Schools, colleges and university labs teach robotics on small machines that pupils program and then carry extra boards and sensors of their own choice. They need a bare rolling base: a round two-wheel differential chassis for line following and indoor mapping. It comes without battery, motor driver or controller. The lab fits these on top, with M3 and M4 screws, in layouts that change every term.

The base runs for hours on hard, dry, dusty indoor floors, with ramps between rooms. It has to turn on the spot among table legs and report how far each wheel has rolled. Pupils will hold the wheels still by hand and reverse the motors at full speed. The lab does its own repairs with hand tools and keeps few spares, so one spare drive should fit either side. Each drive's wiring must reach the top and must not shake loose.

This is a middle-priced product. A class buys several at once, so cost matters, but a base that wears out within a year costs the lab more.

| Item | Target or limit |
|---|---|
| Yearly volume | 3,000 |
| Length x width x height | at most 240 x 220 x 75 mm |
| Circle swept when turning on the spot | at most 330 mm |
| Mass without the owner's equipment | at most 0.8 kg |
| Payload, centred on top | 2 kg |
| Speed on the level with payload | at least 1 m/s |
| Slope climbed forwards with payload, continuously | 10 degrees |
| Floor clearance | at least 5 mm |
| Reported distance step | at most 0.2 mm |
| Motor supply | 12 V |
| Free M3 fixing positions to choose from | at least 30 |
| Spare drive | one kind, fits left and right |

---

**What ramp and speed ask of a wheel**

I plan on 0.67 kg for the base, so 2.67 kg rolls. On 10 degrees the weight pulls back with 2.67 x 9.81 x sin 10° = 4.5 N, and 3% rolling resistance adds 0.8 N. With 66 mm tyres each wheel needs 5.3 x 0.033 / 2 = 0.088 N m for as long as the ramp lasts.

A short 12 V brushed motor turns at 9,750 rpm free, and 30:1 gearing brings the wheel to 325 rpm. The drive gives 0.11 N m at the rated 0.7 A, which leaves 0.7² x 3.75 = 1.8 W in the winding. At 50:1 the base would reach only 0.67 m/s. At 20:1 the rated torque would fall to about 0.073 N m, too little for the ramp.

The hardest lasting load is a pupil's hand: a stalled wheel gives 0.57 N m at 3.2 A. Gears, shaft and coupler are sized for that. For bending, I put the whole loaded base, 26 N, on one wheel.

**Where the third support stands**

With the axle across the middle, a centred payload would sit over it and tip at the first ramp. Supports at both nose and tail would make four points under a stiff deck, and an uneven floor would lift a driven wheel. So the axle goes 49 mm behind the payload's centre, which I set at the deck's central slot, with one swivel caster under the nose, its swivel 119 mm ahead of the axle.

Rolling forwards, the caster's wheel touches 105 mm ahead of the axle, so the driven wheels carry (105 - 49) / 105 = 53% of the payload, or 10.5 N. On that share alone, climbing asks for a friction coefficient of about 0.5.

A fixed ball would be lower, but it collects dust. I buy a standard caster with a 26 mm wheel and two ball races. It is 36.5 mm high, and four 16 mm standoffs fill the rest.

**Two drives tail to tail**

Wheels outside a full round deck would make the base more than 240 mm wide. Notches in the deck's edge bring it to 193 mm over the tyres. Each drive then has 57.5 mm between its bracket and the middle of the base.

The gearbox takes 21.5 mm, the motor can 19.5 mm, and the encoder with its magnet the next 10.2 mm. The two magnet hubs end 12.6 mm apart. A can 30 mm long would cross the middle by 4 mm.

**An offset gearbox keeps the deck low**

An in-line planetary gearbox 37 mm across would reach 51.5 mm above the floor, 2 mm into the bracket's foot. I use four spur stages (12:24, 12:24, 12:30, 12:36, module 0.5) with the output 7 mm off centre and uppermost. The gearbox top drops to 44.5 mm, and the deck's top can stay at 54.5 mm. The price is floor clearance: the bracket's round end hangs 6 mm above the floor.

Three clusters turn on fixed 2.5 mm pins between two zinc end plates. At 6,000 of each plate a year, die casting pays, because milling would cut three slender posts out of solid every time. Bores are cut after casting, each plate's pin holes in one set-up. A steel tube spaces the plates, and three M2 screws draw them together.

**Teeth and bearings at stall**

The last mesh carries 0.57 / 0.009 = 63 N. On 3.3 mm of shared face, with a form factor of 0.25, that is 63 / (3.3 x 0.5 x 0.25) = 153 MPa. The cluster pinions are case-hardened 16MnCr5 and the wheels 42CrMo4. A reversal at full speed can double this for a moment, to 306 MPa, still below both steels' yield. The motor pinion sees up to 12 N, from the motor's own 0.035 N m at stall before the gears' losses, and can be brass.

The wheel's 26 N acts 24.8 mm outside the front bush's middle and loads the rear bush, 20.7 mm behind it, with 31 N. At stall the full tooth force on the output gear, 63 / cos 20° = 67 N, can add 23 N. Together they bend the shaft's 4.6 mm neck with 54 x 10.9 = 590 N mm, or 62 MPa (88 MPa in a reversal), which C45 bears easily. Sintered bronze bushes, 10 mm long in front and 3 mm behind, carry the shaft without ball bearings.

**Counting at the motor**

A 26-pole magnet on the motor's rear shaft passes two Hall latches: 13 x 4 x 30 = 1,560 counts a wheel turn, or 207 / 1,560 = 0.13 mm. The latches aren't in the model yet. A disc on the wheel would need the same count in one turn and would sit in the dust.

The trade-off is that the encoder can't see gear backlash. Teeth thinned by 0.04 mm add up to about 0.5 mm at the tyre on each reversal, and the gears' 0.1 mm of play on their pins adds more.

**Deck, brackets and wheels**

The deck is 2 mm 5052 aluminium, laser cut and powder coated. Steel of that thickness would add about 0.28 kg and break the mass limit. Between the brackets and the caster, 20 N on a 92 mm span gives under 5 MPa. Each bracket is 3 mm aluminium, cut and bent, with a tapped foot, so that its screws come out from above with no nut to hold.

Rims are moulded in PA6-GF30 and tyres in natural rubber over a foam liner. At 6,000 a year, both repay their moulds. A brass coupler joins the shaft to a 12 mm hexagon in the rim.

**Leads that bear a reversal**

Reversing at full speed draws up to 24 / 3.75 = 6.4 A for a moment. Each drive has one six-wire lead with latching plugs rated 6.5 A. The leads travel clipped under the deck, and the owner passes them up through its slots.

A stalled motor takes 12 x 3.2 = 38 W, while its can sheds 1.8 W, so each encoder board carries a self-resetting fuse in the motor's supply. At room temperature it holds 1.1 A and opens at 2.2 A. The long ramp asks for 0.1 + 3.1 x 0.088 / 0.57 = 0.58 A. The fuse lies between the board and the motor can, whose warmth makes it open sooner. Its few tenths of an ohm lower the stall and reversal currents a little, which the sums here leave out.

**Building and repairing**

1. Press the bush and pins into the gearbox base and screw it to the motor. Press on the pinion with the shaft's tail on an anvil, so that no force passes through the motor's bearings.
2. Stack the clusters and output shaft, grease them, and close the box with sleeve and face.
3. Solder on the encoder board, with its socket and fuse in place, and glue on the magnet hub. Fit bracket and coupler.
4. Screw both drives under the deck from above, with a straightedge across the gearboxes. Add leads, caster and wheels.

To change a drive, the lab takes off its wheel, unplugs it and takes out four screws. The two drives are the same assembly turned half round.

**Check against the brief**

- Size: met. It is 193 mm wide, 66 mm high and 205.5 mm long, or 211 mm while the caster points ahead.
- Swept circle: met, 281 mm, or 292 mm as a spin starts with the caster ahead.
- Mass: met on the parts estimate, 0.67 kg.
- Payload: met for a centred 2 kg. Nothing supports the tail, so a load behind the axle can lift the caster, and so can a hard start with a tall load. The greatest safe load height must be worked out before release, and a tail skid added if it is too low.
- Speed: not shown for every motor. The nominal one gives about 1.1 m/s, but one 9% slow would miss 1 m/s, so the order must set a lowest free speed.
- Slope: torque met, 0.088 of 0.11 N m. Grip on dusty ramps is to be tested, and so is whether the warm fuses carry a long climb.
- Floor clearance: 6 mm before the tyres squash. With payload, to be tested; if they sink over 1 mm, the bracket's round end must be cut back.
- Distance step: 0.13 mm, with the backlash above; met once the two Hall latches are added to each encoder board.
- Supply: met, 12 V.
- Fixing positions: met. Of 43 spare M3 holes, five lie over the bracket feet and two are too near them for a nut, which leaves 36.
- Spare drive: met.
- Wiring: the 160 mm leads reach the top, since the longer run, from the right drive to the central slot, takes about 120 mm. The motor plugs latch; the owner's driver needs the matching socket.
- Volume: the processes suit 3,000 a year. Cost: not costed. Wear over a year of classes: to be tested.

Three weak spots remain. The motor fuses don't stop every overload: between 1.1 and 2.2 A one may stay closed, and a wheel dragged at 2.2 A leaves 2.2² x 3.75 = 18 W in the winding, ten times what the can sheds. A cut-out that senses the can's temperature must be added. Before release a test must show that it and the fuse carry a long ramp and a brief reversal, yet open before a held or dragged wheel makes the motor dangerously hot. Until then only a current limit in the owner's driver can be relied on. Other ratings come in the same size, should the test ask for one. The deck's 3.4 mm screw holes allow about 0.6 degrees of toe, hence the straightedge. The caster swings round on reversing and nudges the heading.

design.py (build123d, millimetres) builds the pieces and their assembly, and ends with product, the parts list, where each made piece names the folder of its shop programs. Its other words: bodies: what moves as one, the first standing still; joins: how the copies of a body hold; joints: a tree, each at 0 in the pose drawn; couples: gears, screws, belts and cables; rolls: how it runs on the floor; cables: drawn only; order: each copy with the way it comes from, and how far; show: about six seconds of the product at work; along: threaded on before the wire is fixed; carries: the load of its use; yearly: how many are made in a year; spec: the ratings, loads, sizes and flows of such a product; drives: what moves each axis; tools: tool points with their payload. Part 1 of 2:

FILE: design.py
"""Round two-wheel differential chassis: a deck, two encoder gearmotor drives and a swivel caster."""
from math import acos, atan2, cos, degrees, pi, radians, sin, tan

from build123d import *


UP = (Align.CENTER, Align.CENTER, Align.MIN)
DOWN = (Align.CENTER, Align.CENTER, Align.MAX)
DRAFT, CAST_FILLET = 1.5, 0.4  # die castings and mouldings
LEAD_IN = 0.3
M2, M2_5, M3, M4 = 2, 2.5, 3, 4
M2_CLEAR, M2_5_CLEAR, M3_CLEAR, M4_CLEAR = 2.2, 2.8, 3.4, 4.3

# Axes: x along the axle, the nose toward -y
TYRE_D, TYRE_W = 66, 27
TRACK = 166
AXLE_Y, AXLE_Z = 49, TYRE_D / 2
SWIVEL_Y, TRAIL = -70, 14
CASTER_WHEEL_D = 26

# Deck
DECK_T, DECK_TOP = 2, 54.5
DECK_Z = DECK_TOP - DECK_T
NOSE_R, NOSE_Y, TAIL_R = 95.5, 4, 114
NOTCH_X, NOTCH_L, TIP_R, NOTCH_R = 63, 65, 2, 1.5
MID_SLOT = (26, 10)
SIDE_SLOT, SIDE_SLOT_AT = (20, 12), (63.5, -14)
SLOT_W, RAY_L, RAY_AT, RAY_CORNER = 3.2, 18.5, 23.5, 1
SHORT_SLOT_L, SHORT_SLOTS = 8, [(33.5, 43), (33.5, 87.5)]
SPARE_D, LARGE_D = 3.2, 4.2  # M3 and M4 still pass after the powder coat
NOSE_RING, NOSE_ANGLES = 85, (0, -57.5, -73.5)
TAIL_RING, TAIL_ANGLES = 103, (61, 90, 119)
SPARE_PAIRS = [(57.2, 23.3), (57.2, 39.3), (48.2, 23.3), (48.2, 39.3), (44.6, 26.4), (44.6, -26.6), (5.8, -65), (5.8, -76.5)]
LARGE_PAIRS = [(19.3, -71), (30.5, 25.4), (30.5, -43)]
SPARE_SINGLES = [(-12, 49), (46.5, 49), (-46.8, 13.8), (-31, 16.5), (-31, -11.7), (-46.5, -39.5), (-29.6, -32),
                 (-22, -27.8), (37, -27.8), (37, 21.4), (-12.7, -37.2), (46.5, -37.2), (21, -27.3), (21.5, -15),
                 (21.5, 12.8), (42.4, 13.8), (46.5, 12.2), (42.6, -39.5)]
FOOT_X, FOOT_PITCH = 40, (24, 30)
CASTER_PITCH = (30.5, 24.5)

# Motor bracket
BRACKET_X = 60.5  # its outer face
BRACKET_T, BRACKET_BEND = 3, 3
BRACKET_W, BRACKET_FOOT, BRACKET_CORNER = 40, 42, 3
BOSS_HOLE, BOSS_SINK = 12.2, 13.2  # pilot for the gearbox boss

# Gearbox: z runs outward from the motor's face, x up toward the output shaft
BOX_D, BOX_L = 37, 21.5
OFFSET = 7  # output shaft from the middle
BOLT_R, MOUNT_ANGLES, TIE_ANGLES = 15.5, range(30, 360, 60), (60, 180, 300)  # 37 mm gearmotor face, six M3 on 31
BOSS_D, BOSS_H, BOSS_CHAMFER = 12, 6.5, 0.6
BASE_T, SPIGOT_D, RING_H, RING_BORE, TIE_BOSS_D = 2, 35.2, 3, 32, 4.6
FACE_T, FACE_FLANGE = 4, 2.5
CRESCENT_R, CRESCENT_IN, CRESCENT_DEEP, CRESCENT_TIP = 12, 8, 1, 1
SLEEVE_WALL = 0.8
SLEEVE_L = BOX_L - FACE_FLANGE - BASE_T
POST_D, PIN_D, PIN_L, END_PLAY = 4.2, 2.5, 20, 0.2  # the play is at each end of a gear
PIN_TIGHT, PIN_SLIP = 2.48, 2.58  # the pins are pressed into the base and slip into the face
PIN_LAND, PIN_RELIEF = 3, 2.7  # the face guides each pin over a short land only
FRONT_BUSH, REAR_BUSH, REAR_BOSS_D = (6, 9, 10), (3, 5, 3), 7  # ISO 2795: bore, outside, length
BUSH_OVER = 0.025  # a bush is sold this much over its H7 seat
LIP_D, LIP_T = 7, 0.8  # the front bush is pressed home against this lip of the boss
SHIM = (6.06, 12, 0.2)  # DIN 988
TIE_L, TIE_HEAD, TIE_SINK = 20, 4.5, 4.6

# Gear train, 30:1 in four spur stages
MODULE, PRESSURE_ANGLE, SHIFT, THINNING = 0.5, 20, 0.3, 0.04
PINION_TEETH, WHEEL_TEETH = 12, (24, 24, 30, 36)
PIN_RADII = (9, 7.5, 9)  # each pin from the middle
FIRST_LEVEL, LEVEL_STEP, WHEEL_W, PINION_W, GEAR_BORE = 3.6, 3.3, 2.5, 4, 2.6
WHEEL_BORE, WHEEL_SEAT = 4.5, 4.52  # each wheel is pressed up to the teeth of its pinion
MOTOR_PINION_W, PINION_BORE = 3, 2.28  # pressed on the motor shaft
OUTPUT_W, OUTPUT_BORE = 3.4, 5  # pressed up to the shoulder of the output shaft

# Output shaft and coupler
SHAFT_D, JOURNAL_D, NECK_D, SEAT_D = 5.97, 2.97, 4.6, 5.02
SHAFT_OUT, FLAT_L, OVER_FLAT, SHAFT_START = 12.3, 9, 5.4, 0.4  # 6 mm D shaft
COUPLER_AF, COUPLER_L, COUPLER_HEX_L, COUPLER_D = 12, 18, 7, 11.8  # 12 mm wheel hexagon
COUPLER_BORE, COUPLER_DRILL, COUPLER_DEEP, REAM_SHORT, GRUB_AT, GRUB_L = 6, 5.8, 11.6, 0.6, 6, 4

# Motor
VOLTS, IDLE_AMPS, RATED_AMPS, STALL_AMPS = 12, 0.1, 0.7, 3.2  # the rated current leaves 1.8 W in the winding, which the can sheds
CAN_D, CAN_L = 33, 19.5
CAN_WALL, CAN_END, CAN_EDGE = 0.8, 2.2, 0.8
NOSE_BOSS, TAIL_BOSS = (7, 2), (8, 2)  # diameter, height
ROTOR_SHAFT, ROTOR_PLAY, ROTOR_FLOAT = 2.3, 0.04, 0.1
MOTOR_SCREW_R, MOTOR_SCREW_ANGLES = 8.5, (132, 306)  # not opposite, so that the motor fits its gearbox one way only
TAB_AT, TAB_T, TAB_L, TAB_WIDTHS = 11.5, 0.4, 6, (2.8, 2)  # terminals; the wide one is plus, and clocks the board
ARC_BORE, ARC_L, ARC_GAP, STACK_MID = 25, 12, 12, -9  # ferrite arcs
STACK_D, STACK_L, SHOE_T, SHOE_GAP, LIMB_W = 24.2, 7, 1.5, 2.5, 3.5  # laminated three-pole armature
COIL, COIL_AT = (5.5, 8.5, 10), 6.5
COMMUTATOR, BRUSH = (5.5, 2.8), (5, 2.5, 2.2)

# Encoder: z runs away from the motor, from the board's underside
SPACER = (8.1, 14, 3)
BOARD_D, BOARD_T, BOARD_HOLE, TONGUE_W, BOARD_CORNER = 30, 1.6, 4, 20, 1
TAB_SLOT_W, TAB_PLAY = 1, 0.2
FUSE, FUSE_AT = (7.4, 5.1, 1.2), -10.5  # surface-mount size 2920, between the board and the motor can
MAGNET, MAGNET_GAP = (8, 14, 3), 1.6  # 26 poles
HUB_D, HUB_BORE, HUB_FLANGE, HUB_FLOOR, HUB_VENT = 7.95, 2.35, 9, 1, 1  # a glued slip fit that stops on the shaft's end

# Leads: six AWG 20 wires, with a Molex Nano-Fit plug at each end
WAYS, WAY_PITCH, PIN_ROW, PIN_HOLE, POST = 6, 2.5, 9.5, 1.2, 0.8
SOCKET, SOCKET_SETBACK, SOCKET_BACK, SOCKET_TAIL = (15.9, 8.5, 4.6), 1.9, 1.5, 3.4  # Molex 105313
PEG_AT, PEG_D, PEG_HOLE = 7.18, 1.6, 1.7  # the socket's two pegs take the plugging force
PLUG_NOSE, PLUG_BACK, KEY, WIRE_D, CRIMP_DEEP = (14.7, 7, 3.2), (15.9, 7, 4.2), 1, 1.5, 2.5  # Molex 105307
LATCH_W, LATCH_T, CATCH_AT, CATCH_L, CATCH_H, LATCH_PLAY = 4, 0.8, 3.5, 2, 0.7, 0.1
CONTACT_GRIP = 0.04  # the contacts spring on the posts
MOUTH, PLUG_L = PIN_ROW + SOCKET_SETBACK + SOCKET[1], PLUG_NOSE[1] + PLUG_BACK[1]
CLIP, CLIP_WALL, CLIP_TO_PLUG = (18, 10, 4.4), 1.2, 4
CLIPS_AT = [((38, -16), 90), ((5, 79), 0)]  # place and the lead's heading; clips and plugs leave room for a nut under every spare hole
LEAD_LOOPS = [  # slack of the left and the right lead: x, y, z, heading, and its lean from upright
    [(9.5, -2, 26, -90, 0), (-3, -15, 28, 180, 0), (-16, -28, 31, -90, 0), (-3, -41, 35, 0, 0), (23, -41, 44, 0, 55), (38, -26, 50, 90, 90)],
    [(-9.5, 88, 26, 90, 0), (-22, 101, 27, 180, 0), (-45, 101, 29, 180, 0), (-56, 90, 33, -90, 0), (-45, 79, 38, 0, 15), (-12, 79, 50, 0, 90)]]

# Rim and tyre: z runs outward from the wheel's middle
RIM_D, FLANGE_T, LIP_R = 53.5, 1.4, 23.7
SEAT_R, SEAT_W, WELL_R, WELL_RAMP = 25.4, 2.4, 24.5, 0.6
WELL_IN, WELL_OUT = -6.9, 9.1  # inboard the well ends short of the barrel's ledge, so that the wall runs through
BARREL_R, LEDGE_OUT, LEDGE_IN = 22.8, 10.9, -8.5
SPOKES, SPOKE_W, SPOKE_DEEP = 10, 3.3, 3.6
DISH = [(4.4, 3), (12, 9.8), (18.7, TYRE_W / 2)]  # the spokes' outer curve, radius and height
WINDOW_R = 6.5  # where the windows between the spokes begin
HUB_R, HEX_PLAY, HEX_DEEP = 8.5, 0.2, 5.5
CROWN_DROP, SHOULDER_R, TREAD_DEEP, GROOVE_END, LUG_INSET = 0.5, 2.6, 1, 30, 0.1
CARCASS_R, SIDEWALL_T, BEAD_R = 30.5, 2.2, SEAT_R - 0.4  # the beads are stretched onto their seats and glued
LINER_BORE, LINER_W = 2 * WELL_R - 1, WELL_OUT - WELL_IN  # the foam is stretched 2% into the well
PITCHES, SIPE = 22, 0.8
HOOK = [(-1.8, 0.7), (3.2, 0.7), (3.2, -3.9), (4.2, -3.9), (6.2, -1.9), (6.2, 3.3), (5.6, 3.9), (-1.8, 3.9)]  # across, along
HOOK_SIPE = [(0.8, 2.3), (4.7, 2.3), (4.7, -1.2)]
LUG = [(14, 4.1), (8.6, 4.1), (7.2, 2.7), (7.2, -2.7), (8.6, -4.1), (14, -4.1)]
LUG_SIPES = [[(11.6, 2.4), (8.9, 2.4), (8.9, -2.4), (11.6, -2.4)], [(10.6, 0), (14, 0)]]
LUG_LEAD = 3  # shoulder lugs stand this far round from the hooks
WHEEL_TURN, TREAD_TURNS = 8, (2.5, -1.5)
WASHER = (4.3, 8, 0.5)  # ISO 7092

# Caster, a bought unit: pressed from one sheet thickness; heights are from the floor
STANDOFF_AF, STANDOFF_L = 5.5, 16
SHEET, FORM_R, RACE_WRAP, RACE_PLAY = 1, 1.5, 50, 0.02
PLATE, PLATE_CORNER, WAIST, WAIST_L = (38.5, 32.5), 4, 1.5, 20
DISH_FLANK, DISH_ANGLE = 1.2, 55
UPPER_BALL, UPPER_RING, LOWER_BALL, RETAINER_D = 3, 9, 2.5, 16  # its two ball races
HORN_R, FORK_W, FORK_EDGE, FORK_BLEND, CROWN_R, EYE_R = 12.5, 18, 2, 3, 17.5, 4.4
EYE_ENDS = (170, -48)  # where the leg's edges leave the round of the eye
SKIRT = [(-4.5, 18), (3, 25), (HORN_R + 1, 27.5)]  # the fork's lower edge, along and height
KING_HEAD, KING_HEAD_H = 7, 1.4
KING_D, CROWN_HOLE = 6.5, 6.7
CASTER_WHEEL_W, CASTER_SHOULDER = 13, 2.2
CASTER_HUB_D, CASTER_HUB_W, CASTER_BORE = 9, 15.4, 5.25
AXLE_D, AXLE_BORE, AXLE_ROLL = 5, 3.5, 7.6
AXLE_HEAD, AXLE_HEAD_H, AXLE_BORE_DEEP = 9, 1.5, 2.5

# Cross-head screws: thread, length, head across, head high
BRACKET_SCREW, CASTER_SCREW, WHEEL_SCREW = (M3, 6, 5.6, 2.4), (M3, 6, 6.3, 1.9), (M4, 8, 7, 2.6)
MOUNT_SCREW, MOTOR_SCREW = (M3, 6, 5.6, 2.4), (M2_5, 4, 5, 2.1)


def polar(radius, angle):
    return radius * cos(radians(angle)), radius * sin(radians(angle))


def both_sides(points):
    return [(side * x, y) for x, y in points for side in (1, -1)]


def grid(centre, pitch):
    return [(centre[0] + i * pitch[0] / 2, centre[1] + j * pitch[1] / 2) for i in (-1, 1) for j in (-1, 1)]


def lean(height, angle=DRAFT):
    return height * tan(radians(angle))


def gear_centres():
    """Motor, three pins and output, each a mesh distance from the next."""
    centres, radius, angle = [(OFFSET, 0)], OFFSET, 0
    for pin, count in zip(PIN_RADII[::-1], WHEEL_TEETH[::-1]):
        mesh = MODULE * (PINION_TEETH + count) / 2
        angle += degrees(acos((radius**2 + pin**2 - mesh**2) / (2 * radius * pin)))
        radius = pin
        centres.insert(0, polar(pin, angle))
    return [(0, 0), *centres]


def gear_turns():
    """How each gear stands so that its gaps meet the teeth before it."""
    turns = [0]
    for (x0, y0), (x1, y1), count in zip(GEAR_AT, GEAR_AT[1:], WHEEL_TEETH):
        line = degrees(atan2(y1 - y0, x1 - x0))
        turns.append(line + 180 + 180 / count - (turns[-1] - line) * PINION_TEETH / count)
    return turns


# Places worked out from the sizes
FOOT_HOLES = grid((FOOT_X, 0), FOOT_PITCH)
CASTER_HOLES = grid((0, 0), CASTER_PITCH)
MOTOR_X, MOTOR_Z = BRACKET_X - BRACKET_T - BOX_L, AXLE_Z - OFFSET
MOUNT_HOLES = [polar(BOLT_R, a) for a in MOUNT_ANGLES]
TIE_HOLES = [polar(BOLT_R, a) for a in TIE_ANGLES]
MOTOR_HOLES = [polar(MOTOR_SCREW_R, a) for a in MOTOR_SCREW_ANGLES]
GEAR_AT = gear_centres()
GEAR_TURN = gear_turns()
PINS_AT = GEAR_AT[1:4]
LEVELS = [FIRST_LEVEL + k * LEVEL_STEP for k in range(3)]
FACE_Z, SHOULDER_Z = BOX_L - FACE_T, BOX_L - FACE_FLANGE
POST_ENDS = [level + WHEEL_W + PINION_W + END_PLAY for level in LEVELS]  # of the posts in the face
LIP_Z = BOX_L + BOSS_H - LIP_T
BUSH_Z = LIP_Z - FRONT_BUSH[2]
SHIM_Z = BUSH_Z - END_PLAY - SHIM[2]
SHAFT_TIP = BOX_L + BOSS_H + SHAFT_OUT
PINION_Z = FIRST_LEVEL + (WHEEL_W - MOTOR_PINION_W) / 2
BOARD_Z = -CAN_L - SPACER[2]
ROTOR_TAIL = BOARD_Z - BOARD_T - MAGNET_GAP - MAGNET[2]
WAYS_AT = [(k - (WAYS - 1) / 2) * WAY_PITCH for k in range(WAYS)]
OUTER_WAYS = (WAYS_AT[0], WAYS_AT[-1])
TAB_SLOTS = [(side * TAB_AT, wide + TAB_PLAY) for side, wide in zip((-1, 1), TAB_WIDTHS)]  # place and length, plus first
PLATE_TOP = DECK_Z - STANDOFF_L
UPPER_RACE, LOWER_RACE = [(ball + SHEET) / 2 + RACE_PLAY for ball in (UPPER_BALL, LOWER_BALL)]  # to the middle of the sheet
WRAP_IN, WRAP_UP = sin(radians(RACE_WRAP)), 1 - cos(radians(RACE_WRAP))
DISH_DEEP = 2 * FORM_R * (1 - cos(radians(DISH_ANGLE))) + DISH_FLANK * sin(radians(DISH_ANGLE))
PLATE_MID = PLATE_TOP - SHEET / 2 - DISH_DEEP
UPPER_Z = PLATE_MID + (FORM_R + UPPER_RACE) * WRAP_UP - UPPER_RACE
LOWER_RING = UPPER_RING - (UPPER_RACE + LOWER_RACE) * WRAP_IN
LOWER_Z = UPPER_Z - (UPPER_RACE + LOWER_RACE) * (1 - WRAP_UP)
CROWN_TOP = UPPER_Z - UPPER_RACE + SHEET / 2
RETAINER_MID = LOWER_Z - LOWER_RACE + (FORM_R + LOWER_RACE) * WRAP_UP


# ---- Sections and small helpers

def half_section(points):
    """A straight-sided section to revolve about z, as (radius, height)."""
    with BuildSketch(Plane.XZ) as section:
        with BuildLine():
            Polyline(*points, close=True)
        make_face()
    return section.sketch


def pressed_section(start, steps):
    """One sheet thickness about a line that runs outward from start: a length, or (radius, degrees) turning upward."""
    at, heading, sides = Vector(*start), 0, ([], [])
    normal = lambda angle: Vector(*polar(1, angle + 90))
    for step in steps:
        if isinstance(step, tuple):
            radius, turn = step[0] * (1 if step[1] > 0 else -1), step[1]
            centre = at + normal(heading) * radius
            stations = [(centre - normal(a) * radius, a) for a in (heading, heading + turn / 2, heading + turn)]
        else:
            stations = [(at, heading), (at + Vector(*polar(step, heading)), heading)]
        for side, way in zip(sides, (0.5, -0.5)):
            side.append([p + normal(a) * SHEET * way for p, a in stations])
        at, heading = stations[-1]
    with BuildSketch(Plane.XZ) as section:
        with BuildLine():
            for points in sides[0] + sides[1]:
                ThreePointArc(*points) if len(points) == 3 else Line(*points)
            Line(sides[0][0][0], sides[1][0][0])
            Line(sides[0][-1][-1], sides[1][-1][-1])
        make_face()
    return section.sketch


def tip_radius(count, shift):
    return MODULE * (count / 2 + 1 + shift)


def teeth(count, shift):
    """Outline of an involute spur gear with a tooth on +x."""
    alpha, pitch = radians(PRESSURE_ANGLE), MODULE * count / 2
    base, tip = pitch * cos(alpha), tip_radius(count, shift)
    root = tip - 2.25 * MODULE
    thick = MODULE * (pi / 2 + 2 * shift * tan(alpha)) - THINNING
    involute = lambda a: tan(a) - a
    half = lambda r: degrees(thick / (2 * pitch) + involute(alpha) - involute(acos(min(base / r, 1))))
    foot = max(base, root)
    radii = [foot + (tip - foot) * (k / 4) ** 1.5 for k in range(5)]
    with BuildSketch() as outline:
        with BuildLine():
            for mid in [360 * k / count for k in range(count)]:
                for side in (-1, 1):
                    Spline(*[polar(r, mid + side * half(r)) for r in radii])
                    if root < base:
                        Line(polar(root, mid + side * half(foot)), polar(foot, mid + side * half(foot)))
                CenterArc((0, 0), tip, mid - half(tip), 2 * half(tip))
                CenterArc((0, 0), root, mid + half(foot), 360 / count - 2 * half(foot))
        make_face()
    return outline.sketch


def ring(bore, outside, length, edge=0):
    with BuildPart() as part:
        with BuildSketch():
            Circle(outside / 2)
            Circle(bore / 2, mode=Mode.SUBTRACT)
        extrude(amount=length)
        if edge:
            chamfer(part.edges().filter_by(GeomType.CIRCLE), edge)
    return part.part


# ---- Deck and bracket

def deck_holes():
    """Every round hole in the deck: (x, y, diameter)."""
    screws = both_sides([(x, y + AXLE_Y) for x, y in FOOT_HOLES]) + [(x, y + SWIVEL_Y) for x, y in CASTER_HOLES]
    spare = both_sides(SPARE_PAIRS + [polar(NOSE_RING, a) for a in NOSE_ANGLES]) + [polar(TAIL_RING, a) for a in TAIL_ANGLES] + SPARE_SINGLES
    return [(*at, d) for points, d in ((screws, M3_CLEAR), (spare, SPARE_D), (both_sides(LARGE_PAIRS), LARGE_D)) for at in points]


def make_deck():
    front, rear = AXLE_Y - NOTCH_L / 2, AXLE_Y + NOTCH_L / 2
    nose_x, tail_x = (NOSE_R**2 - (front - NOSE_Y) ** 2) ** 0.5, (TAIL_R**2 - rear**2) ** 0.5
    with BuildPart() as deck:
        with BuildSketch() as plan:
            with BuildLine():
                ThreePointArc((-nose_x, front), (0, NOSE_Y - NOSE_R), (nose_x, front))
                ThreePointArc((-tail_x, rear), (0, TAIL_R), (tail_x, rear))
                for side in (1, -1):  # wheel notches
                    Polyline((side * nose_x, front), (side * NOTCH_X, front), (side * NOTCH_X, rear), (side * tail_x, rear))
            make_face()
            fillet([v for v in plan.vertices() if abs(v.X) > NOTCH_X + 1], TIP_R)
            fillet([v for v in plan.vertices() if abs(abs(v.X) - NOTCH_X) < 0.01], NOTCH_R)
            SlotOverall(*MID_SLOT, mode=Mode.SUBTRACT)  # cable slots
            with Locations(SIDE_SLOT_AT):
                SlotOverall(*SIDE_SLOT, mode=Mode.SUBTRACT)
            with PolarLocations(RAY_AT, 4, start_angle=45):  # slots for square boards
                RectangleRounded(RAY_L, SLOT_W, RAY_CORNER, mode=Mode.SUBTRACT)
            with Locations(*both_sides(SHORT_SLOTS)):
                SlotOverall(SHORT_SLOT_L, SLOT_W, rotation=90, mode=Mode.SUBTRACT)
            for d in (M3_CLEAR, SPARE_D, LARGE_D):
                with Locations(*[(x, y) for x, y, size in deck_holes() if size == d]):
                    Circle(d / 2, mode=Mode.SUBTRACT)
        extrude(amount=DECK_T)
    return deck.part


def make_motor_bracket():
    """The origin is the outer corner of the bend: the foot runs toward -x, the web hangs down."""
    drop = DECK_Z - MOTOR_Z
    with BuildPart() as bracket:
        with BuildSketch(Plane.XZ) as section:
            with BuildLine():
                Polyline((0, 0), (-BRACKET_FOOT, 0), (-BRACKET_FOOT, -BRACKET_T), (-BRACKET_T, -BRACKET_T),
                         (-BRACKET_T, -drop), (0, -drop), close=True)
            make_face()
            fillet(section.vertices().sort_by_distance((-BRACKET_T, -BRACKET_T))[0], BRACKET_BEND)
            fillet(section.vertices().sort_by_distance((0, 0))[0], BRACKET_BEND + BRACKET_T)
        extrude(amount=BRACKET_W / 2, both=True)
        fillet(bracket.edges().filter_by(Axis.Z).group_by(Axis.X)[0], BRACKET_CORNER)
        web = Plane((0, 0, -drop), x_dir=(0, 0, 1), z_dir=(1, 0, 0))
        with BuildSketch(web):  # round end
            Circle(BRACKET_W / 2)
            Rectangle(BRACKET_W, BRACKET_W, align=(Align.MAX, Align.CENTER), mode=Mode.INTERSECT)
        extrude(amount=-BRACKET_T)
        with BuildSketch(web):
            with Locations(*MOUNT_HOLES):
                Circle(M3_CLEAR / 2)
            with Locations((OFFSET, 0)):
                Circle(BOSS_HOLE / 2)
        extrude(amount=-BRACKET_T, mode=Mode.SUBTRACT)
        with Locations(*[(x - BRACKET_X, y) for x, y in FOOT_HOLES]):  # tapped
            Hole(M3 / 2, BRACKET_T)
        with Locations(web.location * Location((OFFSET, 0, -BRACKET_T), (180, 0, 0))):  # lead-in, clear of the boss's root
            CounterSinkHole(BOSS_HOLE / 2, BOSS_SINK / 2, BRACKET_T, 90)
    return bracket.part


# ---- Gearbox

def base_casting():
    """The gearbox base before its holes are cut."""
    spigot, inside = SPIGOT_D / 2, RING_BORE / 2
    with BuildPart() as pocket:
        with Locations((0, 0, BASE_T)):
            Cone(inside, inside + lean(RING_H), RING_H, align=UP)
            with Locations(*TIE_HOLES):  # bosses for the tie screws
                Cone(TIE_BOSS_D / 2 + lean(RING_H), TIE_BOSS_D / 2, RING_H, align=UP, mode=Mode.SUBTRACT)
    with BuildPart() as base:
        revolve(half_section([(0, 0), (BOX_D / 2, 0), (BOX_D / 2, BASE_T), (spigot, BASE_T),
                              (spigot - lean(RING_H), BASE_T + RING_H - LEAD_IN),
                              (spigot - lean(RING_H) - LEAD_IN, BASE_T + RING_H), (0, BASE_T + RING_H)]))
        add(pocket.part, mode=Mode.SUBTRACT)
        for at, level in zip(PINS_AT, LEVELS):  # a post under each cluster
            high = level - END_PLAY - BASE_T
            with Locations((*at, BASE_T)):
                Cone(POST_D / 2 + lean(high), POST_D / 2, high, align=UP)
        with Locations((OFFSET, 0, BASE_T)):
            Cone(REAR_BOSS_D / 2 + lean(REAR_BUSH[2] - BASE_T), REAR_BOSS_D / 2, REAR_BUSH[2] - BASE_T, align=UP)
        fillet(base.faces().filter_by(Plane.XY).filter_by_position(Axis.Z, BASE_T, BASE_T).sort_by(SortBy.AREA)[-1].edges(), CAST_FILLET)
    return base.part


def make_gearbox_base():
    with BuildPart() as base:
        add(base_casting())
        for points, d in (([(0, 0)], NOSE_BOSS[0] + 0.02), ([(OFFSET, 0)], REAR_BUSH[1]), (PINS_AT, PIN_TIGHT), (TIE_HOLES, M2), (MOTOR_HOLES, M2_5_CLEAR)):
            with Locations(*points):
                Cylinder(d / 2, BOX_L, align=UP, mode=Mode.SUBTRACT)
        for mouths, d in (([(OFFSET, 0, REAR_BUSH[2])], REAR_BUSH[1]), ([(*at, level - END_PLAY) for at, level in zip(PINS_AT, LEVELS)], PIN_TIGHT)):
            with Locations(*mouths):  # lead-ins
                Cone(d / 2, d / 2 + LEAD_IN, LEAD_IN, align=DOWN, mode=Mode.SUBTRACT)
    return base.part


def face_casting():
    """The gearbox face before its holes are cut."""
    spigot, boss = SPIGOT_D / 2, BOSS_D / 2
    with BuildPart() as face:
        revolve(half_section([(0, FACE_Z), (spigot - LEAD_IN, FACE_Z), (spigot - lean(SHOULDER_Z - FACE_Z), FACE_Z + LEAD_IN),
                              (spigot, SHOULDER_Z), (BOX_D / 2, SHOULDER_Z), (BOX_D / 2, BOX_L), (0, BOX_L)]))
        with BuildSketch(Plane.XY.offset(BOX_L)) as crescent:
            Circle(CRESCENT_R)
            with Locations((OFFSET, 0)):
                Circle(CRESCENT_IN, mode=Mode.SUBTRACT)
            fillet([v for v in crescent.vertices() if abs(v.Y) > 1], CRESCENT_TIP)
        extrude(amount=-CRESCENT_DEEP, mode=Mode.SUBTRACT)
        with Locations((OFFSET, 0, BOX_L)):
            Cone(boss, boss - lean(BOSS_H), BOSS_H, align=UP)
        chamfer(face.edges().group_by(Axis.Z)[-1], BOSS_CHAMFER)
        for at, end in zip(PINS_AT, POST_ENDS):  # a post over each cluster
            high = FACE_Z - end
            with Locations((*at, FACE_Z)):
                Cone(POST_D / 2, POST_D / 2 + lean(high), high, align=DOWN)
        flats = face.faces().filter_by(Plane.XY)
        posts, front = [flats.filter_by_position(Axis.Z, z, z)[0].inner_wires().sort_by(SortBy.LENGTH) for z in (FACE_Z, BOX_L)]
        fillet(posts.edges() + front[0].edges(), CAST_FILLET)  # roots of the posts and the boss
    return face.part


def make_gearbox_face():
    with BuildPart() as face:
        add(face_casting())
        for points, d in (([(OFFSET, 0)], LIP_D), (PINS_AT, PIN_SLIP), (MOUNT_HOLES, M3)):
            with Locations(*points):
                Cylinder(d / 2, BOX_L + BOSS_H, align=UP, mode=Mode.SUBTRACT)
        with Locations(*[(*at, BOX_L) for at in TIE_HOLES]):
            CounterSinkHole(M2_CLEAR / 2, TIE_SINK / 2, FACE_T, 90)
        with Locations((OFFSET, 0, FACE_Z)):  # bush seat
            Cylinder(FRONT_BUSH[1] / 2, LIP_Z - FACE_Z, align=UP, mode=Mode.SUBTRACT)
        with Locations(*[(*at, end + PIN_LAND) for at, end in zip(PINS_AT, POST_ENDS)]):
            Cylinder(PIN_RELIEF / 2, BOX_L, align=UP, mode=Mode.SUBTRACT)
        for mouths, d in (([(OFFSET, 0, FACE_Z)], FRONT_BUSH[1]), ([(*at, end) for at, end in zip(PINS_AT, POST_ENDS)], PIN_SLIP)):
            with Locations(*mouths):  # lead-ins
                Cone(d / 2 + LEAD_IN, d / 2, LEAD_IN, align=UP, mode=Mode.SUBTRACT)
    return face.part


def make_gearbox_sleeve():
    return ring(BOX_D - 2 * SLEEVE_WALL, BOX_D, SLEEVE_L)


def spur_gear(count, shift, wide, bore):
    with BuildPart() as gear:
        extrude(teeth(count, shift), wide)
        Cylinder(bore / 2, wide, align=UP, mode=Mode.SUBTRACT)
    return gear.part


def make_motor_pinion():
    return spur_gear(PINION_TEETH, SHIFT, MOTOR_PINION_W, PINION_BORE)


def make_fast_wheel():
    return spur_gear(WHEEL_TEETH[0], -SHIFT, WHEEL_W, WHEEL_BORE)


def make_slow_wheel():
    return spur_gear(WHEEL_TEETH[2], -SHIFT, WHEEL_W, WHEEL_BORE)


def make_output_gear():
    return spur_gear(WHEEL_TEETH[3], -SHIFT, OUTPUT_W, OUTPUT_BORE)


def make_cluster_pinion():
    """Runs on a gear pin; the wheel of its cluster is pressed onto the spigot."""
    with BuildPart() as pinion:
        Cylinder(WHEEL_SEAT / 2, WHEEL_W, align=UP)
        chamfer(pinion.edges().group_by(Axis.Z)[0], LEAD_IN)
        extrude(Plane.XY.offset(WHEEL_W) * teeth(PINION_TEETH, SHIFT), PINION_W)
        Cylinder(GEAR_BORE / 2, WHEEL_W + PINION_W, align=UP, mode=Mode.SUBTRACT)
    return pinion.part


def shaft_profile():
    """Rear journal, neck, gear seat and main journal, as (radius, height)."""
    journal, neck, seat, main = JOURNAL_D / 2, NECK_D / 2, SEAT_D / 2, SHAFT_D / 2
    thrust, gear = REAR_BUSH[2] + END_PLAY, SHIM_Z - OUTPUT_W
    return [(journal - LEAD_IN, SHAFT_START), (journal, SHAFT_START + LEAD_IN), (journal, thrust), (neck, thrust),
            (neck, gear - 1), (seat, gear), (seat, SHIM_Z), (main, SHIM_Z), (main, SHAFT_TIP - LEAD_IN), (main - LEAD_IN, SHAFT_TIP)]


def make_output_shaft():
    with BuildPart() as shaft:
        revolve(half_section([(0, SHAFT_START), *shaft_profile(), (0, SHAFT_TIP)]))
        with Locations((OVER_FLAT - SHAFT_D / 2, 0, SHAFT_TIP)):  # flat for the set screw
            Box(SHAFT_D, SHAFT_D, FLAT_L, align=(Align.MIN, Align.CENTER, Align.MAX), mode=Mode.SUBTRACT)
    return shaft.part


def coupler_profile():
    """The turned outside, from the shaft end to the wheel end; the hexagon's corners get a 30 degree lead."""
    round_r, corner, hex_z = COUPLER_D / 2, COUPLER_AF / 2 / cos(radians(30)) + 0.1, COUPLER_L - COUPLER_HEX_L
    return [(round_r - LEAD_IN, 0), (round_r, LEAD_IN), (round_r, hex_z), (corner, hex_z),
            (corner, COUPLER_L - lean(corner - round_r, 30)), (round_r, COUPLER_L)]


def make_hex_coupler():
    bore, drilled, floor = COUPLER_BORE / 2, COUPLER_DRILL / 2, COUPLER_DEEP + REAM_SHORT
    with BuildPart() as coupler:
        revolve(half_section([(bore + LEAD_IN, 0), *coupler_profile(), (M4 / 2, COUPLER_L), (M4 / 2, floor + lean(drilled - M4 / 2, 31)),
                              (drilled, floor), (drilled, COUPLER_DEEP), (bore, COUPLER_DEEP), (bore, LEAD_IN)]))
        with BuildSketch():
            RegularPolygon(COUPLER_AF / 2, 6, major_radius=False)
        extrude(amount=COUPLER_L, mode=Mode.INTERSECT)
        with BuildSketch(Plane.YZ):  # set screw
            with Locations((0, GRUB_AT)):
                Circle(M3 / 2)
        extrude(amount=COUPLER_D, mode=Mode.SUBTRACT)
    return coupler.part


# ---- Motor and encoder

def make_motor_can():
    """Can, ferrite arcs, end cap, brushes and terminals."""
    room = CAN_D / 2 - CAN_WALL
    with BuildPart() as can:
        Cylinder(CAN_D / 2, CAN_L, align=DOWN)
        fillet(can.edges().group_by(Axis.Z)[-1], CAN_EDGE)
        with Locations((0, 0, -CAN_END)):
            Cylinder(room, CAN_L - 2 * CAN_END, align=DOWN, mode=Mode.SUBTRACT)
        with BuildSketch(Plane.XY.offset(STACK_MID)):
            Circle(room)
            Circle(ARC_BORE / 2, mode=Mode.SUBTRACT)
            Rectangle(CAN_D, ARC_GAP, mode=Mode.SUBTRACT)
        extrude(amount=ARC_L / 2, both=True)
        Cylinder(NOSE_BOSS[0] / 2, NOSE_BOSS[1], align=UP)
        with Locations((0, 0, -CAN_L)):
            Cylinder(TAIL_BOSS[0] / 2, TAIL_BOSS[1], align=DOWN)
            for x, wide in zip((TAB_AT, -TAB_AT), TAB_WIDTHS):
                with Locations((x, 0)):
                    Box(TAB_T, wide, TAB_L, align=DOWN)
        with Locations((0, 0, CAN_END - CAN_L)):
            with PolarLocations((COMMUTATOR[0] + BRUSH[0]) / 2 + ROTOR_PLAY, 2):
                Box(*BRUSH, align=UP)
        Hole((ROTOR_SHAFT + ROTOR_PLAY) / 2)
        with Locations(*MOTOR_HOLES):
            Cylinder(M2_5 / 2, CAN_END, align=DOWN, mode=Mode.SUBTRACT)
    return can.part


def make_motor_rotor():
    """Shaft, wound armature, commutator and thrust collar."""
    with BuildPart() as rotor:
        with Locations((0, 0, ROTOR_TAIL)):
            Cylinder(ROTOR_SHAFT / 2, PINION_Z + MOTOR_PINION_W - ROTOR_TAIL, align=UP)
        chamfer(rotor.edges().filter_by(GeomType.CIRCLE), LEAD_IN)
        with BuildSketch(Plane.XY.offset(STACK_MID)):
            Circle(STACK_D / 2)
            Circle(STACK_D / 2 - SHOE_T, mode=Mode.SUBTRACT)
            with PolarLocations(STACK_D / 2, 3, start_angle=60):
                Rectangle(4 * SHOE_T, SHOE_GAP, mode=Mode.SUBTRACT)
            with PolarLocations(0, 3):
                Rectangle((STACK_D - SHOE_T) / 2, LIMB_W, align=(Align.MIN, Align.CENTER))
        extrude(amount=STACK_L / 2, both=True)
        with Locations((0, 0, STACK_MID)):
            with PolarLocations(COIL_AT, 3):
                Box(*COIL)
        with Locations((0, 0, CAN_END - CAN_L + ROTOR_FLOAT)):
            Cylinder(COMMUTATOR[0] / 2, COMMUTATOR[1], align=UP)
        with Locations((0, 0, -CAN_END - ROTOR_FLOAT)):
            Cylinder(COMMUTATOR[0] / 2, SHOE_T, align=DOWN)
    return rotor.part


def make_encoder_spacer():
    return ring(*SPACER)


def make_encoder_board():
    with BuildPart() as board:
        with BuildSketch() as plan:
            Circle(BOARD_D / 2)
            Rectangle(TONGUE_W, MOUTH, align=(Align.CENTER, Align.MIN))  # tongue under the socket
            fillet([v for v in plan.vertices() if v.Y > 1], BOARD_CORNER)
            Circle(BOARD_HOLE / 2, mode=Mode.SUBTRACT)
            for x, long in TAB_SLOTS:
                with Locations((x, 0)):
                    SlotOverall(long, TAB_SLOT_W, rotation=90, mode=Mode.SUBTRACT)
            with Locations(*[(x, PIN_ROW) for x in WAYS_AT]):
                Circle(PIN_HOLE / 2, mode=Mode.SUBTRACT)
            with Locations(*[(x, PIN_ROW + PEG_AT) for x in OUTER_WAYS]):
                Circle(PEG_HOLE / 2, mode=Mode.SUBTRACT)
        extrude(amount=BOARD_T)
    return board.part


def make_motor_fuse():
    """Hangs under z = 0, the board's side toward the motor."""
    with BuildPart() as fuse:
        Box(*FUSE, align=DOWN)
    return fuse.part


def magnet_hub_profile():
    """The outside from the open end to the back, as (radius, height); the ring stops on the flange."""
    seat, flange = HUB_D / 2, HUB_FLANGE / 2
    return [(seat - LEAD_IN, MAGNET[2]), (seat, MAGNET[2] - LEAD_IN), (seat, 0), (flange, 0), (flange, -HUB_FLOOR)]


def make_magnet_hub():
    """A cup whose floor, on z = 0, rests on the motor shaft's end; the vent lets the air out."""
    bore, vent = HUB_BORE / 2, HUB_VENT / 2
    with BuildPart() as hub:
        revolve(half_section([*magnet_hub_profile(), (vent, -HUB_FLOOR), (vent, 0), (bore, 0), (bore, MAGNET[2] - LEAD_IN), (bore + LEAD_IN, MAGNET[2])]))
    return hub.part


def make_plug():
    """A crimp housing: its nose on y = 0, wires leaving toward +y, two keys and the latch on top."""
    top, along = SOCKET[2] / 2, (Align.CENTER, Align.MIN, Align.CENTER)
    arm, hook, root = top + CATCH_H + LATCH_PLAY, CATCH_AT - LATCH_PLAY, PLUG_L - CATCH_L
    with BuildPart() as plug:
        Box(*PLUG_NOSE, align=along)
        with Locations((0, PLUG_NOSE[1], 0)):
            Box(*PLUG_BACK, align=along)
        with Locations(*[(x, 0, PLUG_NOSE[2] / 2) for x in OUTER_WAYS]):
            Box(KEY, PLUG_NOSE[1], KEY / 2, align=(Align.CENTER, Align.MIN, Align.MIN))
        with BuildSketch(Plane.YZ):
            with BuildLine():
                Polyline((PLUG_L, 0), (PLUG_L, arm + LATCH_T), (hook - CATCH_L, arm + LATCH_T), (hook - CATCH_L, arm), (hook - LATCH_T, top + LATCH_PLAY),
                         (hook, top + LATCH_PLAY), (hook, arm), (root, arm), (root, 0), close=True)
            make_face()
        extrude(amount=LATCH_W / 2, both=True)
        with Locations(*[(x, PLUG_L, 0) for x in WAYS_AT]):
            Box(WIRE_D + 0.3, 2 * CRIMP_DEEP, WIRE_D + 0.3, mode=Mode.SUBTRACT)
        with Locations(*[(x, 0, 0) for x in WAYS_AT]):
            Box(POST - CONTACT_GRIP, 2 * PLUG_NOSE[1], POST, mode=Mode.SUBTRACT)
    return plug.part


def make_motor_socket():
    """Stands on z = 0 with its pin row on y = 0 and opens toward +y."""
    floor, top = SOCKET_SETBACK + SOCKET_BACK, SOCKET[2]
    with BuildPart() as socket:
        with Locations((0, SOCKET_SETBACK, 0)):
            Box(*SOCKET, align=(Align.CENTER, Align.MIN, Align.MIN))
        with Locations((0, floor, top / 2)):
            Box(*PLUG_NOSE, align=(Align.CENTER, Align.MIN, Align.CENTER), mode=Mode.SUBTRACT)
            with Locations(*[(x, 0, 0) for x in OUTER_WAYS]):  # keyways
                Box(KEY + 0.2, SOCKET[1], top, align=(Align.CENTER, Align.MIN, Align.MIN), mode=Mode.SUBTRACT)
        with BuildSketch(Plane.YZ):  # catch for the latch
            Polygon((floor + CATCH_AT, top), (floor + CATCH_AT + CATCH_L, top), (floor + CATCH_AT, top + CATCH_H), align=None)
        extrude(amount=LATCH_W / 2, both=True)
        with Locations(*[(x, -POST / 2, (top + POST) / 2) for x in WAYS_AT]):  # bent posts
            Box(POST, SOCKET[1], POST, align=(Align.CENTER, Align.MIN, Align.MAX))
            Box(POST, POST, (top + POST) / 2 + SOCKET_TAIL, align=(Align.CENTER, Align.MIN, Align.MAX))
        with Locations(*[(x, PEG_AT) for x in OUTER_WAYS]):
            Cylinder(PEG_D / 2, BOARD_T, align=DOWN)
    return socket.part


def make_lead_clip():
    with BuildPart() as clip:
        Box(*CLIP, align=DOWN)
        with Locations((CLIP_WALL, 0, -CLIP[2] / 2)):
            Box(CLIP[0], CLIP[1], CLIP[2] - 2 * CLIP_WALL, mode=Mode.SUBTRACT)
        with Locations((CLIP[0] / 2, 0, CLIP_WALL - CLIP[2])):  # barb
            Box(CLIP_WALL, CLIP[1], CLIP_WALL, align=(Align.MAX, Align.CENTER, Align.MIN))
    return clip.part


# ---- Drive wheel

def spoke_underside():
    """The mould parts along this line, from the hub to the barrel."""
    return [(r, z - SPOKE_DEEP) for r, z in DISH] + [(WELL_R, TYRE_W / 2 - SPOKE_DEEP)]


def make_rim():
    side, flange, under = TYRE_W / 2, RIM_D / 2, spoke_underside()
    with BuildPart() as dish:
        with BuildSketch(Plane.XZ):
            with BuildLine():
                ThreePointArc(*DISH)
                Polyline(DISH[-1], (WELL_R, side), under[-1], under[-2])
                ThreePointArc(*under[:3])
                Line(under[0], DISH[0])
            make_face()
        revolve()
    with BuildPart() as spokes:
        with BuildSketch(Plane.YZ) as blade:
            Polygon((SPOKE_W / 2, side), (-SPOKE_W / 2, side), (-SPOKE_W / 2 - lean(2 * side, 1), -side), (SPOKE_W / 2 + lean(2 * side, 1), -side), align=None)
        bar = extrude(blade.sketch.moved(Pos(WINDOW_R - 0.5, 0, 0)), flange, dir=(1, 0, 0), mode=Mode.PRIVATE)
        with PolarLocations(0, SPOKES):
            add(bar & dish.part)
    with BuildPart() as hub:
        waist = Edge.make_three_point_arc(*under[:3]).intersect(Axis((HUB_R, 0, 0), (0, 1, 0)))[0].Y
        with BuildSketch(Plane.XZ):
            with BuildLine():
                ThreePointArc(*DISH)
                Polyline(DISH[-1], (DISH[-1][0], -HEX_DEEP), (M4_CLEAR / 2, -HEX_DEEP), (M4_CLEAR / 2, DISH[0][1]), DISH[0])
            make_face()
            Polygon((0, -side), (HUB_R - lean(side + waist), -side), (HUB_R, waist), (WINDOW_R, waist),
                    (WINDOW_R - lean(side - waist), side), (0, side), align=None, mode=Mode.INTERSECT)
        revolve()
        with BuildSketch():  # socket for the 12 mm wheel hexagon
            RegularPolygon((COUPLER_AF + HEX_PLAY) / 2, 6, major_radius=False)
        extrude(amount=-HEX_DEEP, taper=-0.6, mode=Mode.SUBTRACT)
        chamfer(hub.faces().sort_by(Axis.Z)[0].inner_wires()[0].edges(), LEAD_IN)
    with BuildPart() as rim:
        seat = [(flange, side), (flange, side - FLANGE_T + 0.1), (SEAT_R, side - FLANGE_T)]
        well = [(SEAT_R, WELL_OUT + WELL_RAMP), (WELL_R, WELL_OUT), (WELL_R, WELL_IN), (SEAT_R, WELL_IN - WELL_RAMP)]
        inner = BARREL_R + lean(under[-1][1] - LEDGE_IN, 0.7)
        revolve(half_section([(LIP_R, side), *seat, *well, *[(r, -z) for r, z in seat[::-1]], (LIP_R + 0.3, -side), (LIP_R + 0.1, LEDGE_IN - 1),
                              (inner, LEDGE_IN + 0.6), (BARREL_R, under[-1][1]), (BARREL_R + 0.1, LEDGE_OUT), (LIP_R - 0.1, LEDGE_OUT)]))
        add(hub.part)
        add(spokes.part)
    return rim.part


def tyre_room():
    """The inside of the tyre, from one bead to the middle, as (radius, height)."""
    wall, bead = TYRE_W / 2 - SIDEWALL_T, TYRE_W / 2 - FLANGE_T - SEAT_W
    return [(BEAD_R, bead), (SEAT_R + 1, bead), (SEAT_R + 2, wall), (CARCASS_R - 1.2, wall), (CARCASS_R, wall - 1.2)]


def tread_blocks():
    """Half a pitch of the tread, laid flat: one hook and one shoulder lug, each with its sipes."""
    def strokes(lines):
        return [((min(a[0], b[0]) - SIPE / 2, min(a[1], b[1]) - SIPE / 2), abs(a[0] - b[0]) + SIPE, abs(a[1] - b[1]) + SIPE)
                for line in lines for a, b in zip(line, line[1:])]
    blocks = []
    for outline, sipes in ((HOOK, [HOOK_SIPE]), (LUG, LUG_SIPES)):
        with BuildSketch() as block:
            with BuildLine():
                Polyline(*outline, close=True)
            make_face()
            for corner, wide, long in strokes(sipes):
                with Locations(corner):
                    Rectangle(wide, long, align=Align.MIN, mode=Mode.SUBTRACT)
        blocks.append(block.sketch)
    return blocks


def tread_pitch():
    """The four blocks of one pitch, crowned and rooted in the carcass."""
    side, crown, root = TYRE_W / 2 - LUG_INSET, TYRE_D / 2, CARCASS_R + 0.5
    with BuildPart() as band:
        with BuildSketch(Plane.XZ) as section:
            with BuildLine():
                ThreePointArc((crown - CROWN_DROP, -side), (crown, 0), (crown - CROWN_DROP, side))
                skirt = [(crown - CROWN_DROP, side), (GROOVE_END - 1, side), (root, side - SIDEWALL_T)]
                Polyline(*skirt, *[(r, -z) for r, z in skirt[::-1]])
            make_face()
            fillet(section.vertices().group_by(Axis.X)[-1], SHOULDER_R)
        revolve(revolution_arc=90)
    blocks, flat = [], Plane((RIM_D / 2, 0, 0), x_dir=(0, 0, 1), z_dir=(1, 0, 0))
    for outline, turn in zip(tread_blocks(), (0, -degrees(LUG_LEAD / crown))):
        with BuildPart() as block:
            extrude(flat * outline, crown - RIM_D / 2 + 1, dir=(1, 0, 0))
            add(band.part.rotate(Axis.Z, -45), mode=Mode.INTERSECT)
        blocks += [block.part.rotate(Axis.Z, turn), block.part.rotate(Axis.Z, turn).rotate(Axis.X, 180)]
    return blocks


def carcass_outside():
    """From the floor of the grooves over the sidewall to the bead's heel, as (radius, height)."""
    side, floor = TYRE_W / 2, TYRE_D / 2 - TREAD_DEEP
    return [(floor, side - 2 * SHOULDER_R), (floor - CROWN_DROP, side - SHOULDER_R / 1.5), (GROOVE_END, side),
            (RIM_D / 2, side), (RIM_D / 2, side - FLANGE_T + 0.1), (BEAD_R, side - FLANGE_T)]


def make_tyre():
    half = carcass_outside() + tyre_room()
    with BuildPart() as tyre:
        revolve(half_section(half + [(r, -z) for r, z in half[::-1]]))
        with PolarLocations(0, PITCHES):
            add(tread_pitch())
    return tyre.part


def make_tyre_liner():
    return ring(LINER_BORE, 2 * CARCASS_R, LINER_W)


# ---- Caster

def plate_form():
    """The plate's dish and upper race, before its outline is trimmed."""
    with BuildPart() as form:
        flat = UPPER_RING - (FORM_R + UPPER_RACE) * WRAP_IN
        revolve(pressed_section((0, PLATE_MID), [flat, (FORM_R, RACE_WRAP), (UPPER_RACE, -2 * RACE_WRAP), (FORM_R, RACE_WRAP + DISH_ANGLE),
                                                 DISH_FLANK, (FORM_R, -DISH_ANGLE), PLATE[0] / 2]))
    return form.part


def plate_outline():
    with BuildSketch() as plan:
        RectangleRounded(*PLATE, PLATE_CORNER)
        scoop = (WAIST_L**2 / 4 + WAIST**2) / (2 * WAIST)
        with PolarLocations(PLATE[0] / 2 - WAIST + scoop, 2):
            Circle(scoop, mode=Mode.SUBTRACT)
        fillet([v for v in plan.vertices() if abs(abs(v.Y) - WAIST_L / 2) < 0.01], PLATE_CORNER)
    return plan.sketch


def ball_retainer():
    """The cup of the lower race."""
    with BuildPart() as cup:
        flat = LOWER_RING - (FORM_R + LOWER_RACE) * WRAP_IN
        revolve(pressed_section((0, RETAINER_MID), [flat, (FORM_R, -RACE_WRAP), (LOWER_RACE, 2 * RACE_WRAP), (FORM_R, -RACE_WRAP), SHEET]))
        Cylinder(RETAINER_D / 2, DECK_Z, align=UP, mode=Mode.INTERSECT)
    return cup.part


def king_pin():
    low, high = RETAINER_MID - 1.5 * SHEET, PLATE_MID + SHEET / 2
    with BuildPart() as pin:
        revolve(half_section([(0, low), (KING_D / 2, low), (KING_D / 2, high), (KING_HEAD / 2, high), (KING_HEAD / 2, high + KING_HEAD_H), (0, high + KING_HEAD_H)]))
        rims = pin.edges().filter_by(GeomType.CIRCLE).group_by(Axis.Z)
        fillet(rims[0] + rims[-1], 0.8 * SHEET)  # both ends are upset
    return pin.part


def make_caster_plate():
    """The caster's fixed part: top plate, king pin and ball retainer."""
    with BuildPart() as plate:
        add(plate_form())
        extrude(plate_outline(), DECK_Z, mode=Mode.INTERSECT)
        with Locations(*CASTER_HOLES):
            Cylinder(M3_CLEAR / 2, DECK_Z, align=UP, mode=Mode.SUBTRACT)
        add(king_pin())
        add(ball_retainer())
    return plate.part


def horn(inset):
    """The drawn fork as a solid, outside (0) or inside (one sheet), before it is trimmed."""
    reach = TRAIL + 2 * EYE_R
    with BuildPart() as body:
        with BuildSketch() as plan:
            Circle(HORN_R - inset)
            Rectangle(FORK_W - 2 * inset, reach, align=(Align.CENTER, Align.MAX))
            fillet([v for v in plan.vertices() if -HORN_R < v.Y < -1], FORK_BLEND + inset)
        extrude(amount=CROWN_TOP - inset)
        fillet([e for e in body.edges().group_by(Axis.Z)[-1] if e.center().Y > 0.01 - reach], FORK_EDGE - inset)
    return body.part

def crown_race():
    """The step in the crown that carries the upper balls outside and the lower ones inside."""
    with BuildPart() as race:
        revolve(pressed_section((CROWN_HOLE / 2, LOWER_Z + LOWER_RACE), [LOWER_RING - CROWN_HOLE / 2, (LOWER_RACE, -RACE_WRAP), (UPPER_RACE, RACE_WRAP)]))
    return race.part


def fork_side():
    """What stays of the fork, seen along its axle."""
    eye, brow = (-TRAIL, CASTER_WHEEL_D / 2), CROWN_TOP - FORK_EDGE
    cheek = -(CROWN_R**2 - (FORK_W / 2 - SHEET) ** 2) ** 0.5
    front, back = [Vector(*eye) + Vector(*polar(EYE_R, a)) for a in EYE_ENDS]
    with BuildSketch(Plane.YZ) as side:
        with BuildLine():
            ThreePointArc(front, (eye[0], eye[1] - EYE_R), back)
            Line(back, SKIRT[0])
            ThreePointArc(*SKIRT)
            Polyline(SKIRT[-1], (SKIRT[-1][0], PLATE_TOP), (-CROWN_R - 1, PLATE_TOP), (-CROWN_R - 1, brow + SHEET),
                     (cheek, brow + SHEET), (cheek, brow), front)
        make_face()
    return side.sketch


def make_caster_fork():
    """The part that swivels: the fork with its axle rivet."""
    with BuildPart() as fork:
        add(horn(0))
        add(horn(SHEET), mode=Mode.SUBTRACT)
        with Locations((0, 0, CROWN_TOP - FORK_EDGE)):
            Cylinder(UPPER_RING, FORK_EDGE, align=UP, mode=Mode.SUBTRACT)
        add(crown_race())
        extrude(fork_side(), HORN_R + 1, both=True, mode=Mode.INTERSECT)
        with BuildSketch(Plane.XY.offset(CROWN_TOP - FORK_EDGE)):  # the crown's rounded front
            Rectangle(2 * HORN_R, 2 * CROWN_R, align=(Align.CENTER, Align.MAX))
            Circle(CROWN_R, mode=Mode.SUBTRACT)
        extrude(amount=FORK_EDGE, mode=Mode.SUBTRACT)
        with Locations(Location((-FORK_W / 2, -TRAIL, CASTER_WHEEL_D / 2), (0, 90, 0))):
            add(axle_rivet())
        with Locations(Location((FORK_W / 2, -TRAIL, CASTER_WHEEL_D / 2), (0, 90, 0))):  # the rivet's hollow end
            Cylinder(AXLE_BORE / 2, SHEET, align=DOWN, mode=Mode.SUBTRACT)
    return fork.part


def make_caster_wheel():
    with BuildPart() as wheel:
        Cylinder(CASTER_WHEEL_D / 2, CASTER_WHEEL_W)
        fillet(wheel.edges().filter_by(GeomType.CIRCLE), CASTER_SHOULDER)
        Cylinder(CASTER_HUB_D / 2, CASTER_HUB_W)
        Hole(CASTER_BORE / 2)
    return wheel.part


def axle_rivet():
    """Semi-tubular rivet as set, with its head under z = 0."""
    roll = (AXLE_ROLL - AXLE_BORE) / 2
    with BuildPart() as rivet:
        with BuildSketch(Plane.XZ):
            with BuildLine():
                Polyline((AXLE_HEAD / 2, -0.4), (AXLE_HEAD / 2, 0), (AXLE_D / 2, 0), (AXLE_D / 2, FORK_W), (AXLE_ROLL / 2, FORK_W))
                ThreePointArc((AXLE_ROLL / 2, FORK_W), ((AXLE_ROLL - roll) / 2, FORK_W + roll / 2), (AXLE_BORE / 2, FORK_W))
                Polyline((AXLE_BORE / 2, FORK_W), (AXLE_BORE / 2, FORK_W - AXLE_BORE_DEEP + 1), (0, FORK_W - AXLE_BORE_DEEP), (0, -AXLE_HEAD_H))
                TangentArc((0, -AXLE_HEAD_H), (AXLE_HEAD / 2, -0.4), tangent=(1, 0))
            make_face()
        revolve()
    return rivet.part


# ---- Standard parts

def screw_shank(d, length):
    tip = 0.12 * d
    return [(d / 2, tip - length), (d / 2 - tip, -length), (0, -length)]


def cross_head_screw(d, length, head, high):
    with BuildPart() as screw:
        with BuildSketch(Plane.XZ):
            with BuildLine():
                Polyline((head / 2, 0.42 * high), (head / 2, 0), (d / 2, 0), *screw_shank(d, length), (0, high), (0.27 * head, high))
                RadiusArc((0.27 * head, high), (head / 2, 0.42 * high), 0.4 * head)
            make_face()
        revolve()
        for plane in (Plane.XZ, Plane.YZ):  # cross recess
            with BuildSketch(plane):
                Polygon((-0.3 * head, high), (-0.08 * head, 0.3 * high), (0.08 * head, 0.3 * high), (0.3 * head, high), align=None)
            extrude(amount=0.12 * d, both=True, mode=Mode.SUBTRACT)
    return screw.part


def socket_screw(outline, key, deep):
    with BuildPart() as screw:
        revolve(half_section([(0, 0), *outline]))
        with BuildSketch():
            RegularPolygon(key / 2, 6, major_radius=False)
        extrude(amount=-deep, mode=Mode.SUBTRACT)
    return screw.part


def make_standoff():
    with BuildPart() as part:
        Cylinder(0.59 * STANDOFF_AF, STANDOFF_L, align=UP)
        chamfer(part.edges().filter_by(GeomType.CIRCLE), 0.08 * STANDOFF_AF)
        with BuildSketch():
            RegularPolygon(STANDOFF_AF / 2, 6, major_radius=False, rotation=30)
            Circle(M3 / 2, mode=Mode.SUBTRACT)
        extrude(amount=STANDOFF_L, mode=Mode.INTERSECT)
    return part.part


def make_gear_pin():
    with BuildPart() as pin:
        Cylinder(PIN_D / 2, PIN_L, align=UP)
        chamfer(pin.edges().filter_by(GeomType.CIRCLE), LEAD_IN)
    return pin.part


def bush(bore, outside, length):
    return ring(bore, outside + BUSH_OVER, length, 0.2)


# ---- Frames of the two drives (left, right) and of the caster

SIDES = (1, -1)
MOUNTS = [Location((0, AXLE_Y, 0), (0, 0, turn)) for turn in (0, 180)]
DRIVES = [mount * Plane((MOTOR_X, 0, MOTOR_Z), x_dir=(0, 0, 1), z_dir=(1, 0, 0)).location for mount in MOUNTS]
OUTPUTS = [drive * Location((OFFSET, 0, 0), WHEEL_TURN) for drive in DRIVES]
WHEELS = [output * Pos(0, 0, TRACK / 2 - MOTOR_X) for output in OUTPUTS]
BOARDS = [drive * Location((0, 0, BOARD_Z), (0, 180, 0)) for drive in DRIVES]  # two like drives: the left socket faces forward, the right one back
PLUG_AT = Pos(0, MOUTH - SOCKET[1] + SOCKET_BACK, BOARD_T + SOCKET[2] / 2)
CLIPS = [Location((*at, DECK_Z), heading - 90) for at, heading in CLIPS_AT]  # the lead runs through along +y
STOWED = [clip * Location((0, CLIP[1] / 2 + CLIP_TO_PLUG + PLUG_L, -CLIP[2] / 2), (180, 0, 0)) for clip in CLIPS]
CASTER = Pos(0, SWIVEL_Y, 0)
CASTER_AXLE = CASTER * Location((0, -TRAIL, CASTER_WHEEL_D / 2), (0, 90, 0))
FLIP = Rot(180, 0, 0)


def gear_place(stage, height):
    return Location((*GEAR_AT[stage], height), GEAR_TURN[stage])


if __name__ == "__main__":
    deck, bracket = make_deck(), make_motor_bracket()
    base, face, sleeve, pin = make_gearbox_base(), make_gearbox_face(), make_gearbox_sleeve(), make_gear_pin()
    motor_pinion, cluster_pinion = make_motor_pinion(), make_cluster_pinion()
    fast, slow, output_gear = make_fast_wheel(), make_slow_wheel(), make_output_gear()
    shaft, coupler = make_output_shaft(), make_hex_coupler()
    front_bush, rear_bush, shim = bush(*FRONT_BUSH), bush(*REAR_BUSH), ring(*SHIM)
    can, rotor, spacer, board = make_motor_can(), make_motor_rotor(), make_encoder_spacer(), make_encoder_board()
    hub, magnet, socket, fuse = make_magnet_hub(), ring(*MAGNET), make_motor_socket(), make_motor_fuse()
    plug, clip = make_plug(), make_lead_clip()
    rim, tyre, liner, washer = make_rim(), make_tyre(), make_tyre_liner(), ring(*WASHER)
    plate, fork, caster_wheel, standoff = make_caster_plate(), make_caster_fork(), make_caster_wheel(), make_standoff()
    bracket_screw, mount_screw = cross_head_screw(*BRACKET_SCREW), cross_head_screw(*MOUNT_SCREW)
    motor_screw, wheel_screw = cross_head_screw(*MOTOR_SCREW), cross_head_screw(*WHEEL_SCREW)
    caster_screw = cross_head_screw(*CASTER_SCREW)
    tie_screw = socket_screw([(TIE_HEAD / 2, 0), (M2 / 2, (M2 - TIE_HEAD) / 2), *screw_shank(M2, TIE_L)], 1.3, 0.9)
    set_screw = socket_screw([(M3 / 2, 0), *screw_shank(M3, GRUB_L)], 1.5, 1.6)
    assembly = Compound(children=[
        Pos(0, 0, DECK_Z) * deck,  # Deck-1
        *[mount * Pos(BRACKET_X, 0, DECK_Z) * bracket for mount in MOUNTS],  # Motor bracket
        *[mount * Pos(x, y, DECK_TOP) * bracket_screw for mount in MOUNTS for x, y in FOOT_HOLES],  # Bracket screw
        *[drive * Pos(x, y, BOX_L + BRACKET_T) * mount_screw for drive in DRIVES for x, y in MOUNT_HOLES],  # Mounting screw
        *[drive * base for drive in DRIVES],  # Gearbox base
        *[drive * face for drive in DRIVES],  # Gearbox face
        *[drive * Pos(0, 0, BASE_T) * sleeve for drive in DRIVES],  # Gearbox sleeve
        *[drive * Pos(x, y, BOX_L - (TIE_SINK - TIE_HEAD) / 2) * tie_screw for drive in DRIVES for x, y in TIE_HOLES],  # Tie screw
        *[drive * Pos(x, y, 0) * pin for drive in DRIVES for x, y in PINS_AT],  # Gear pin
        *[output * rear_bush for output in OUTPUTS],  # Rear bush
        *[output * Pos(0, 0, BUSH_Z) * front_bush for output in OUTPUTS],  # Front bush
        *[drive * gear_place(0, PINION_Z) * motor_pinion for drive in DRIVES],  # Motor pinion
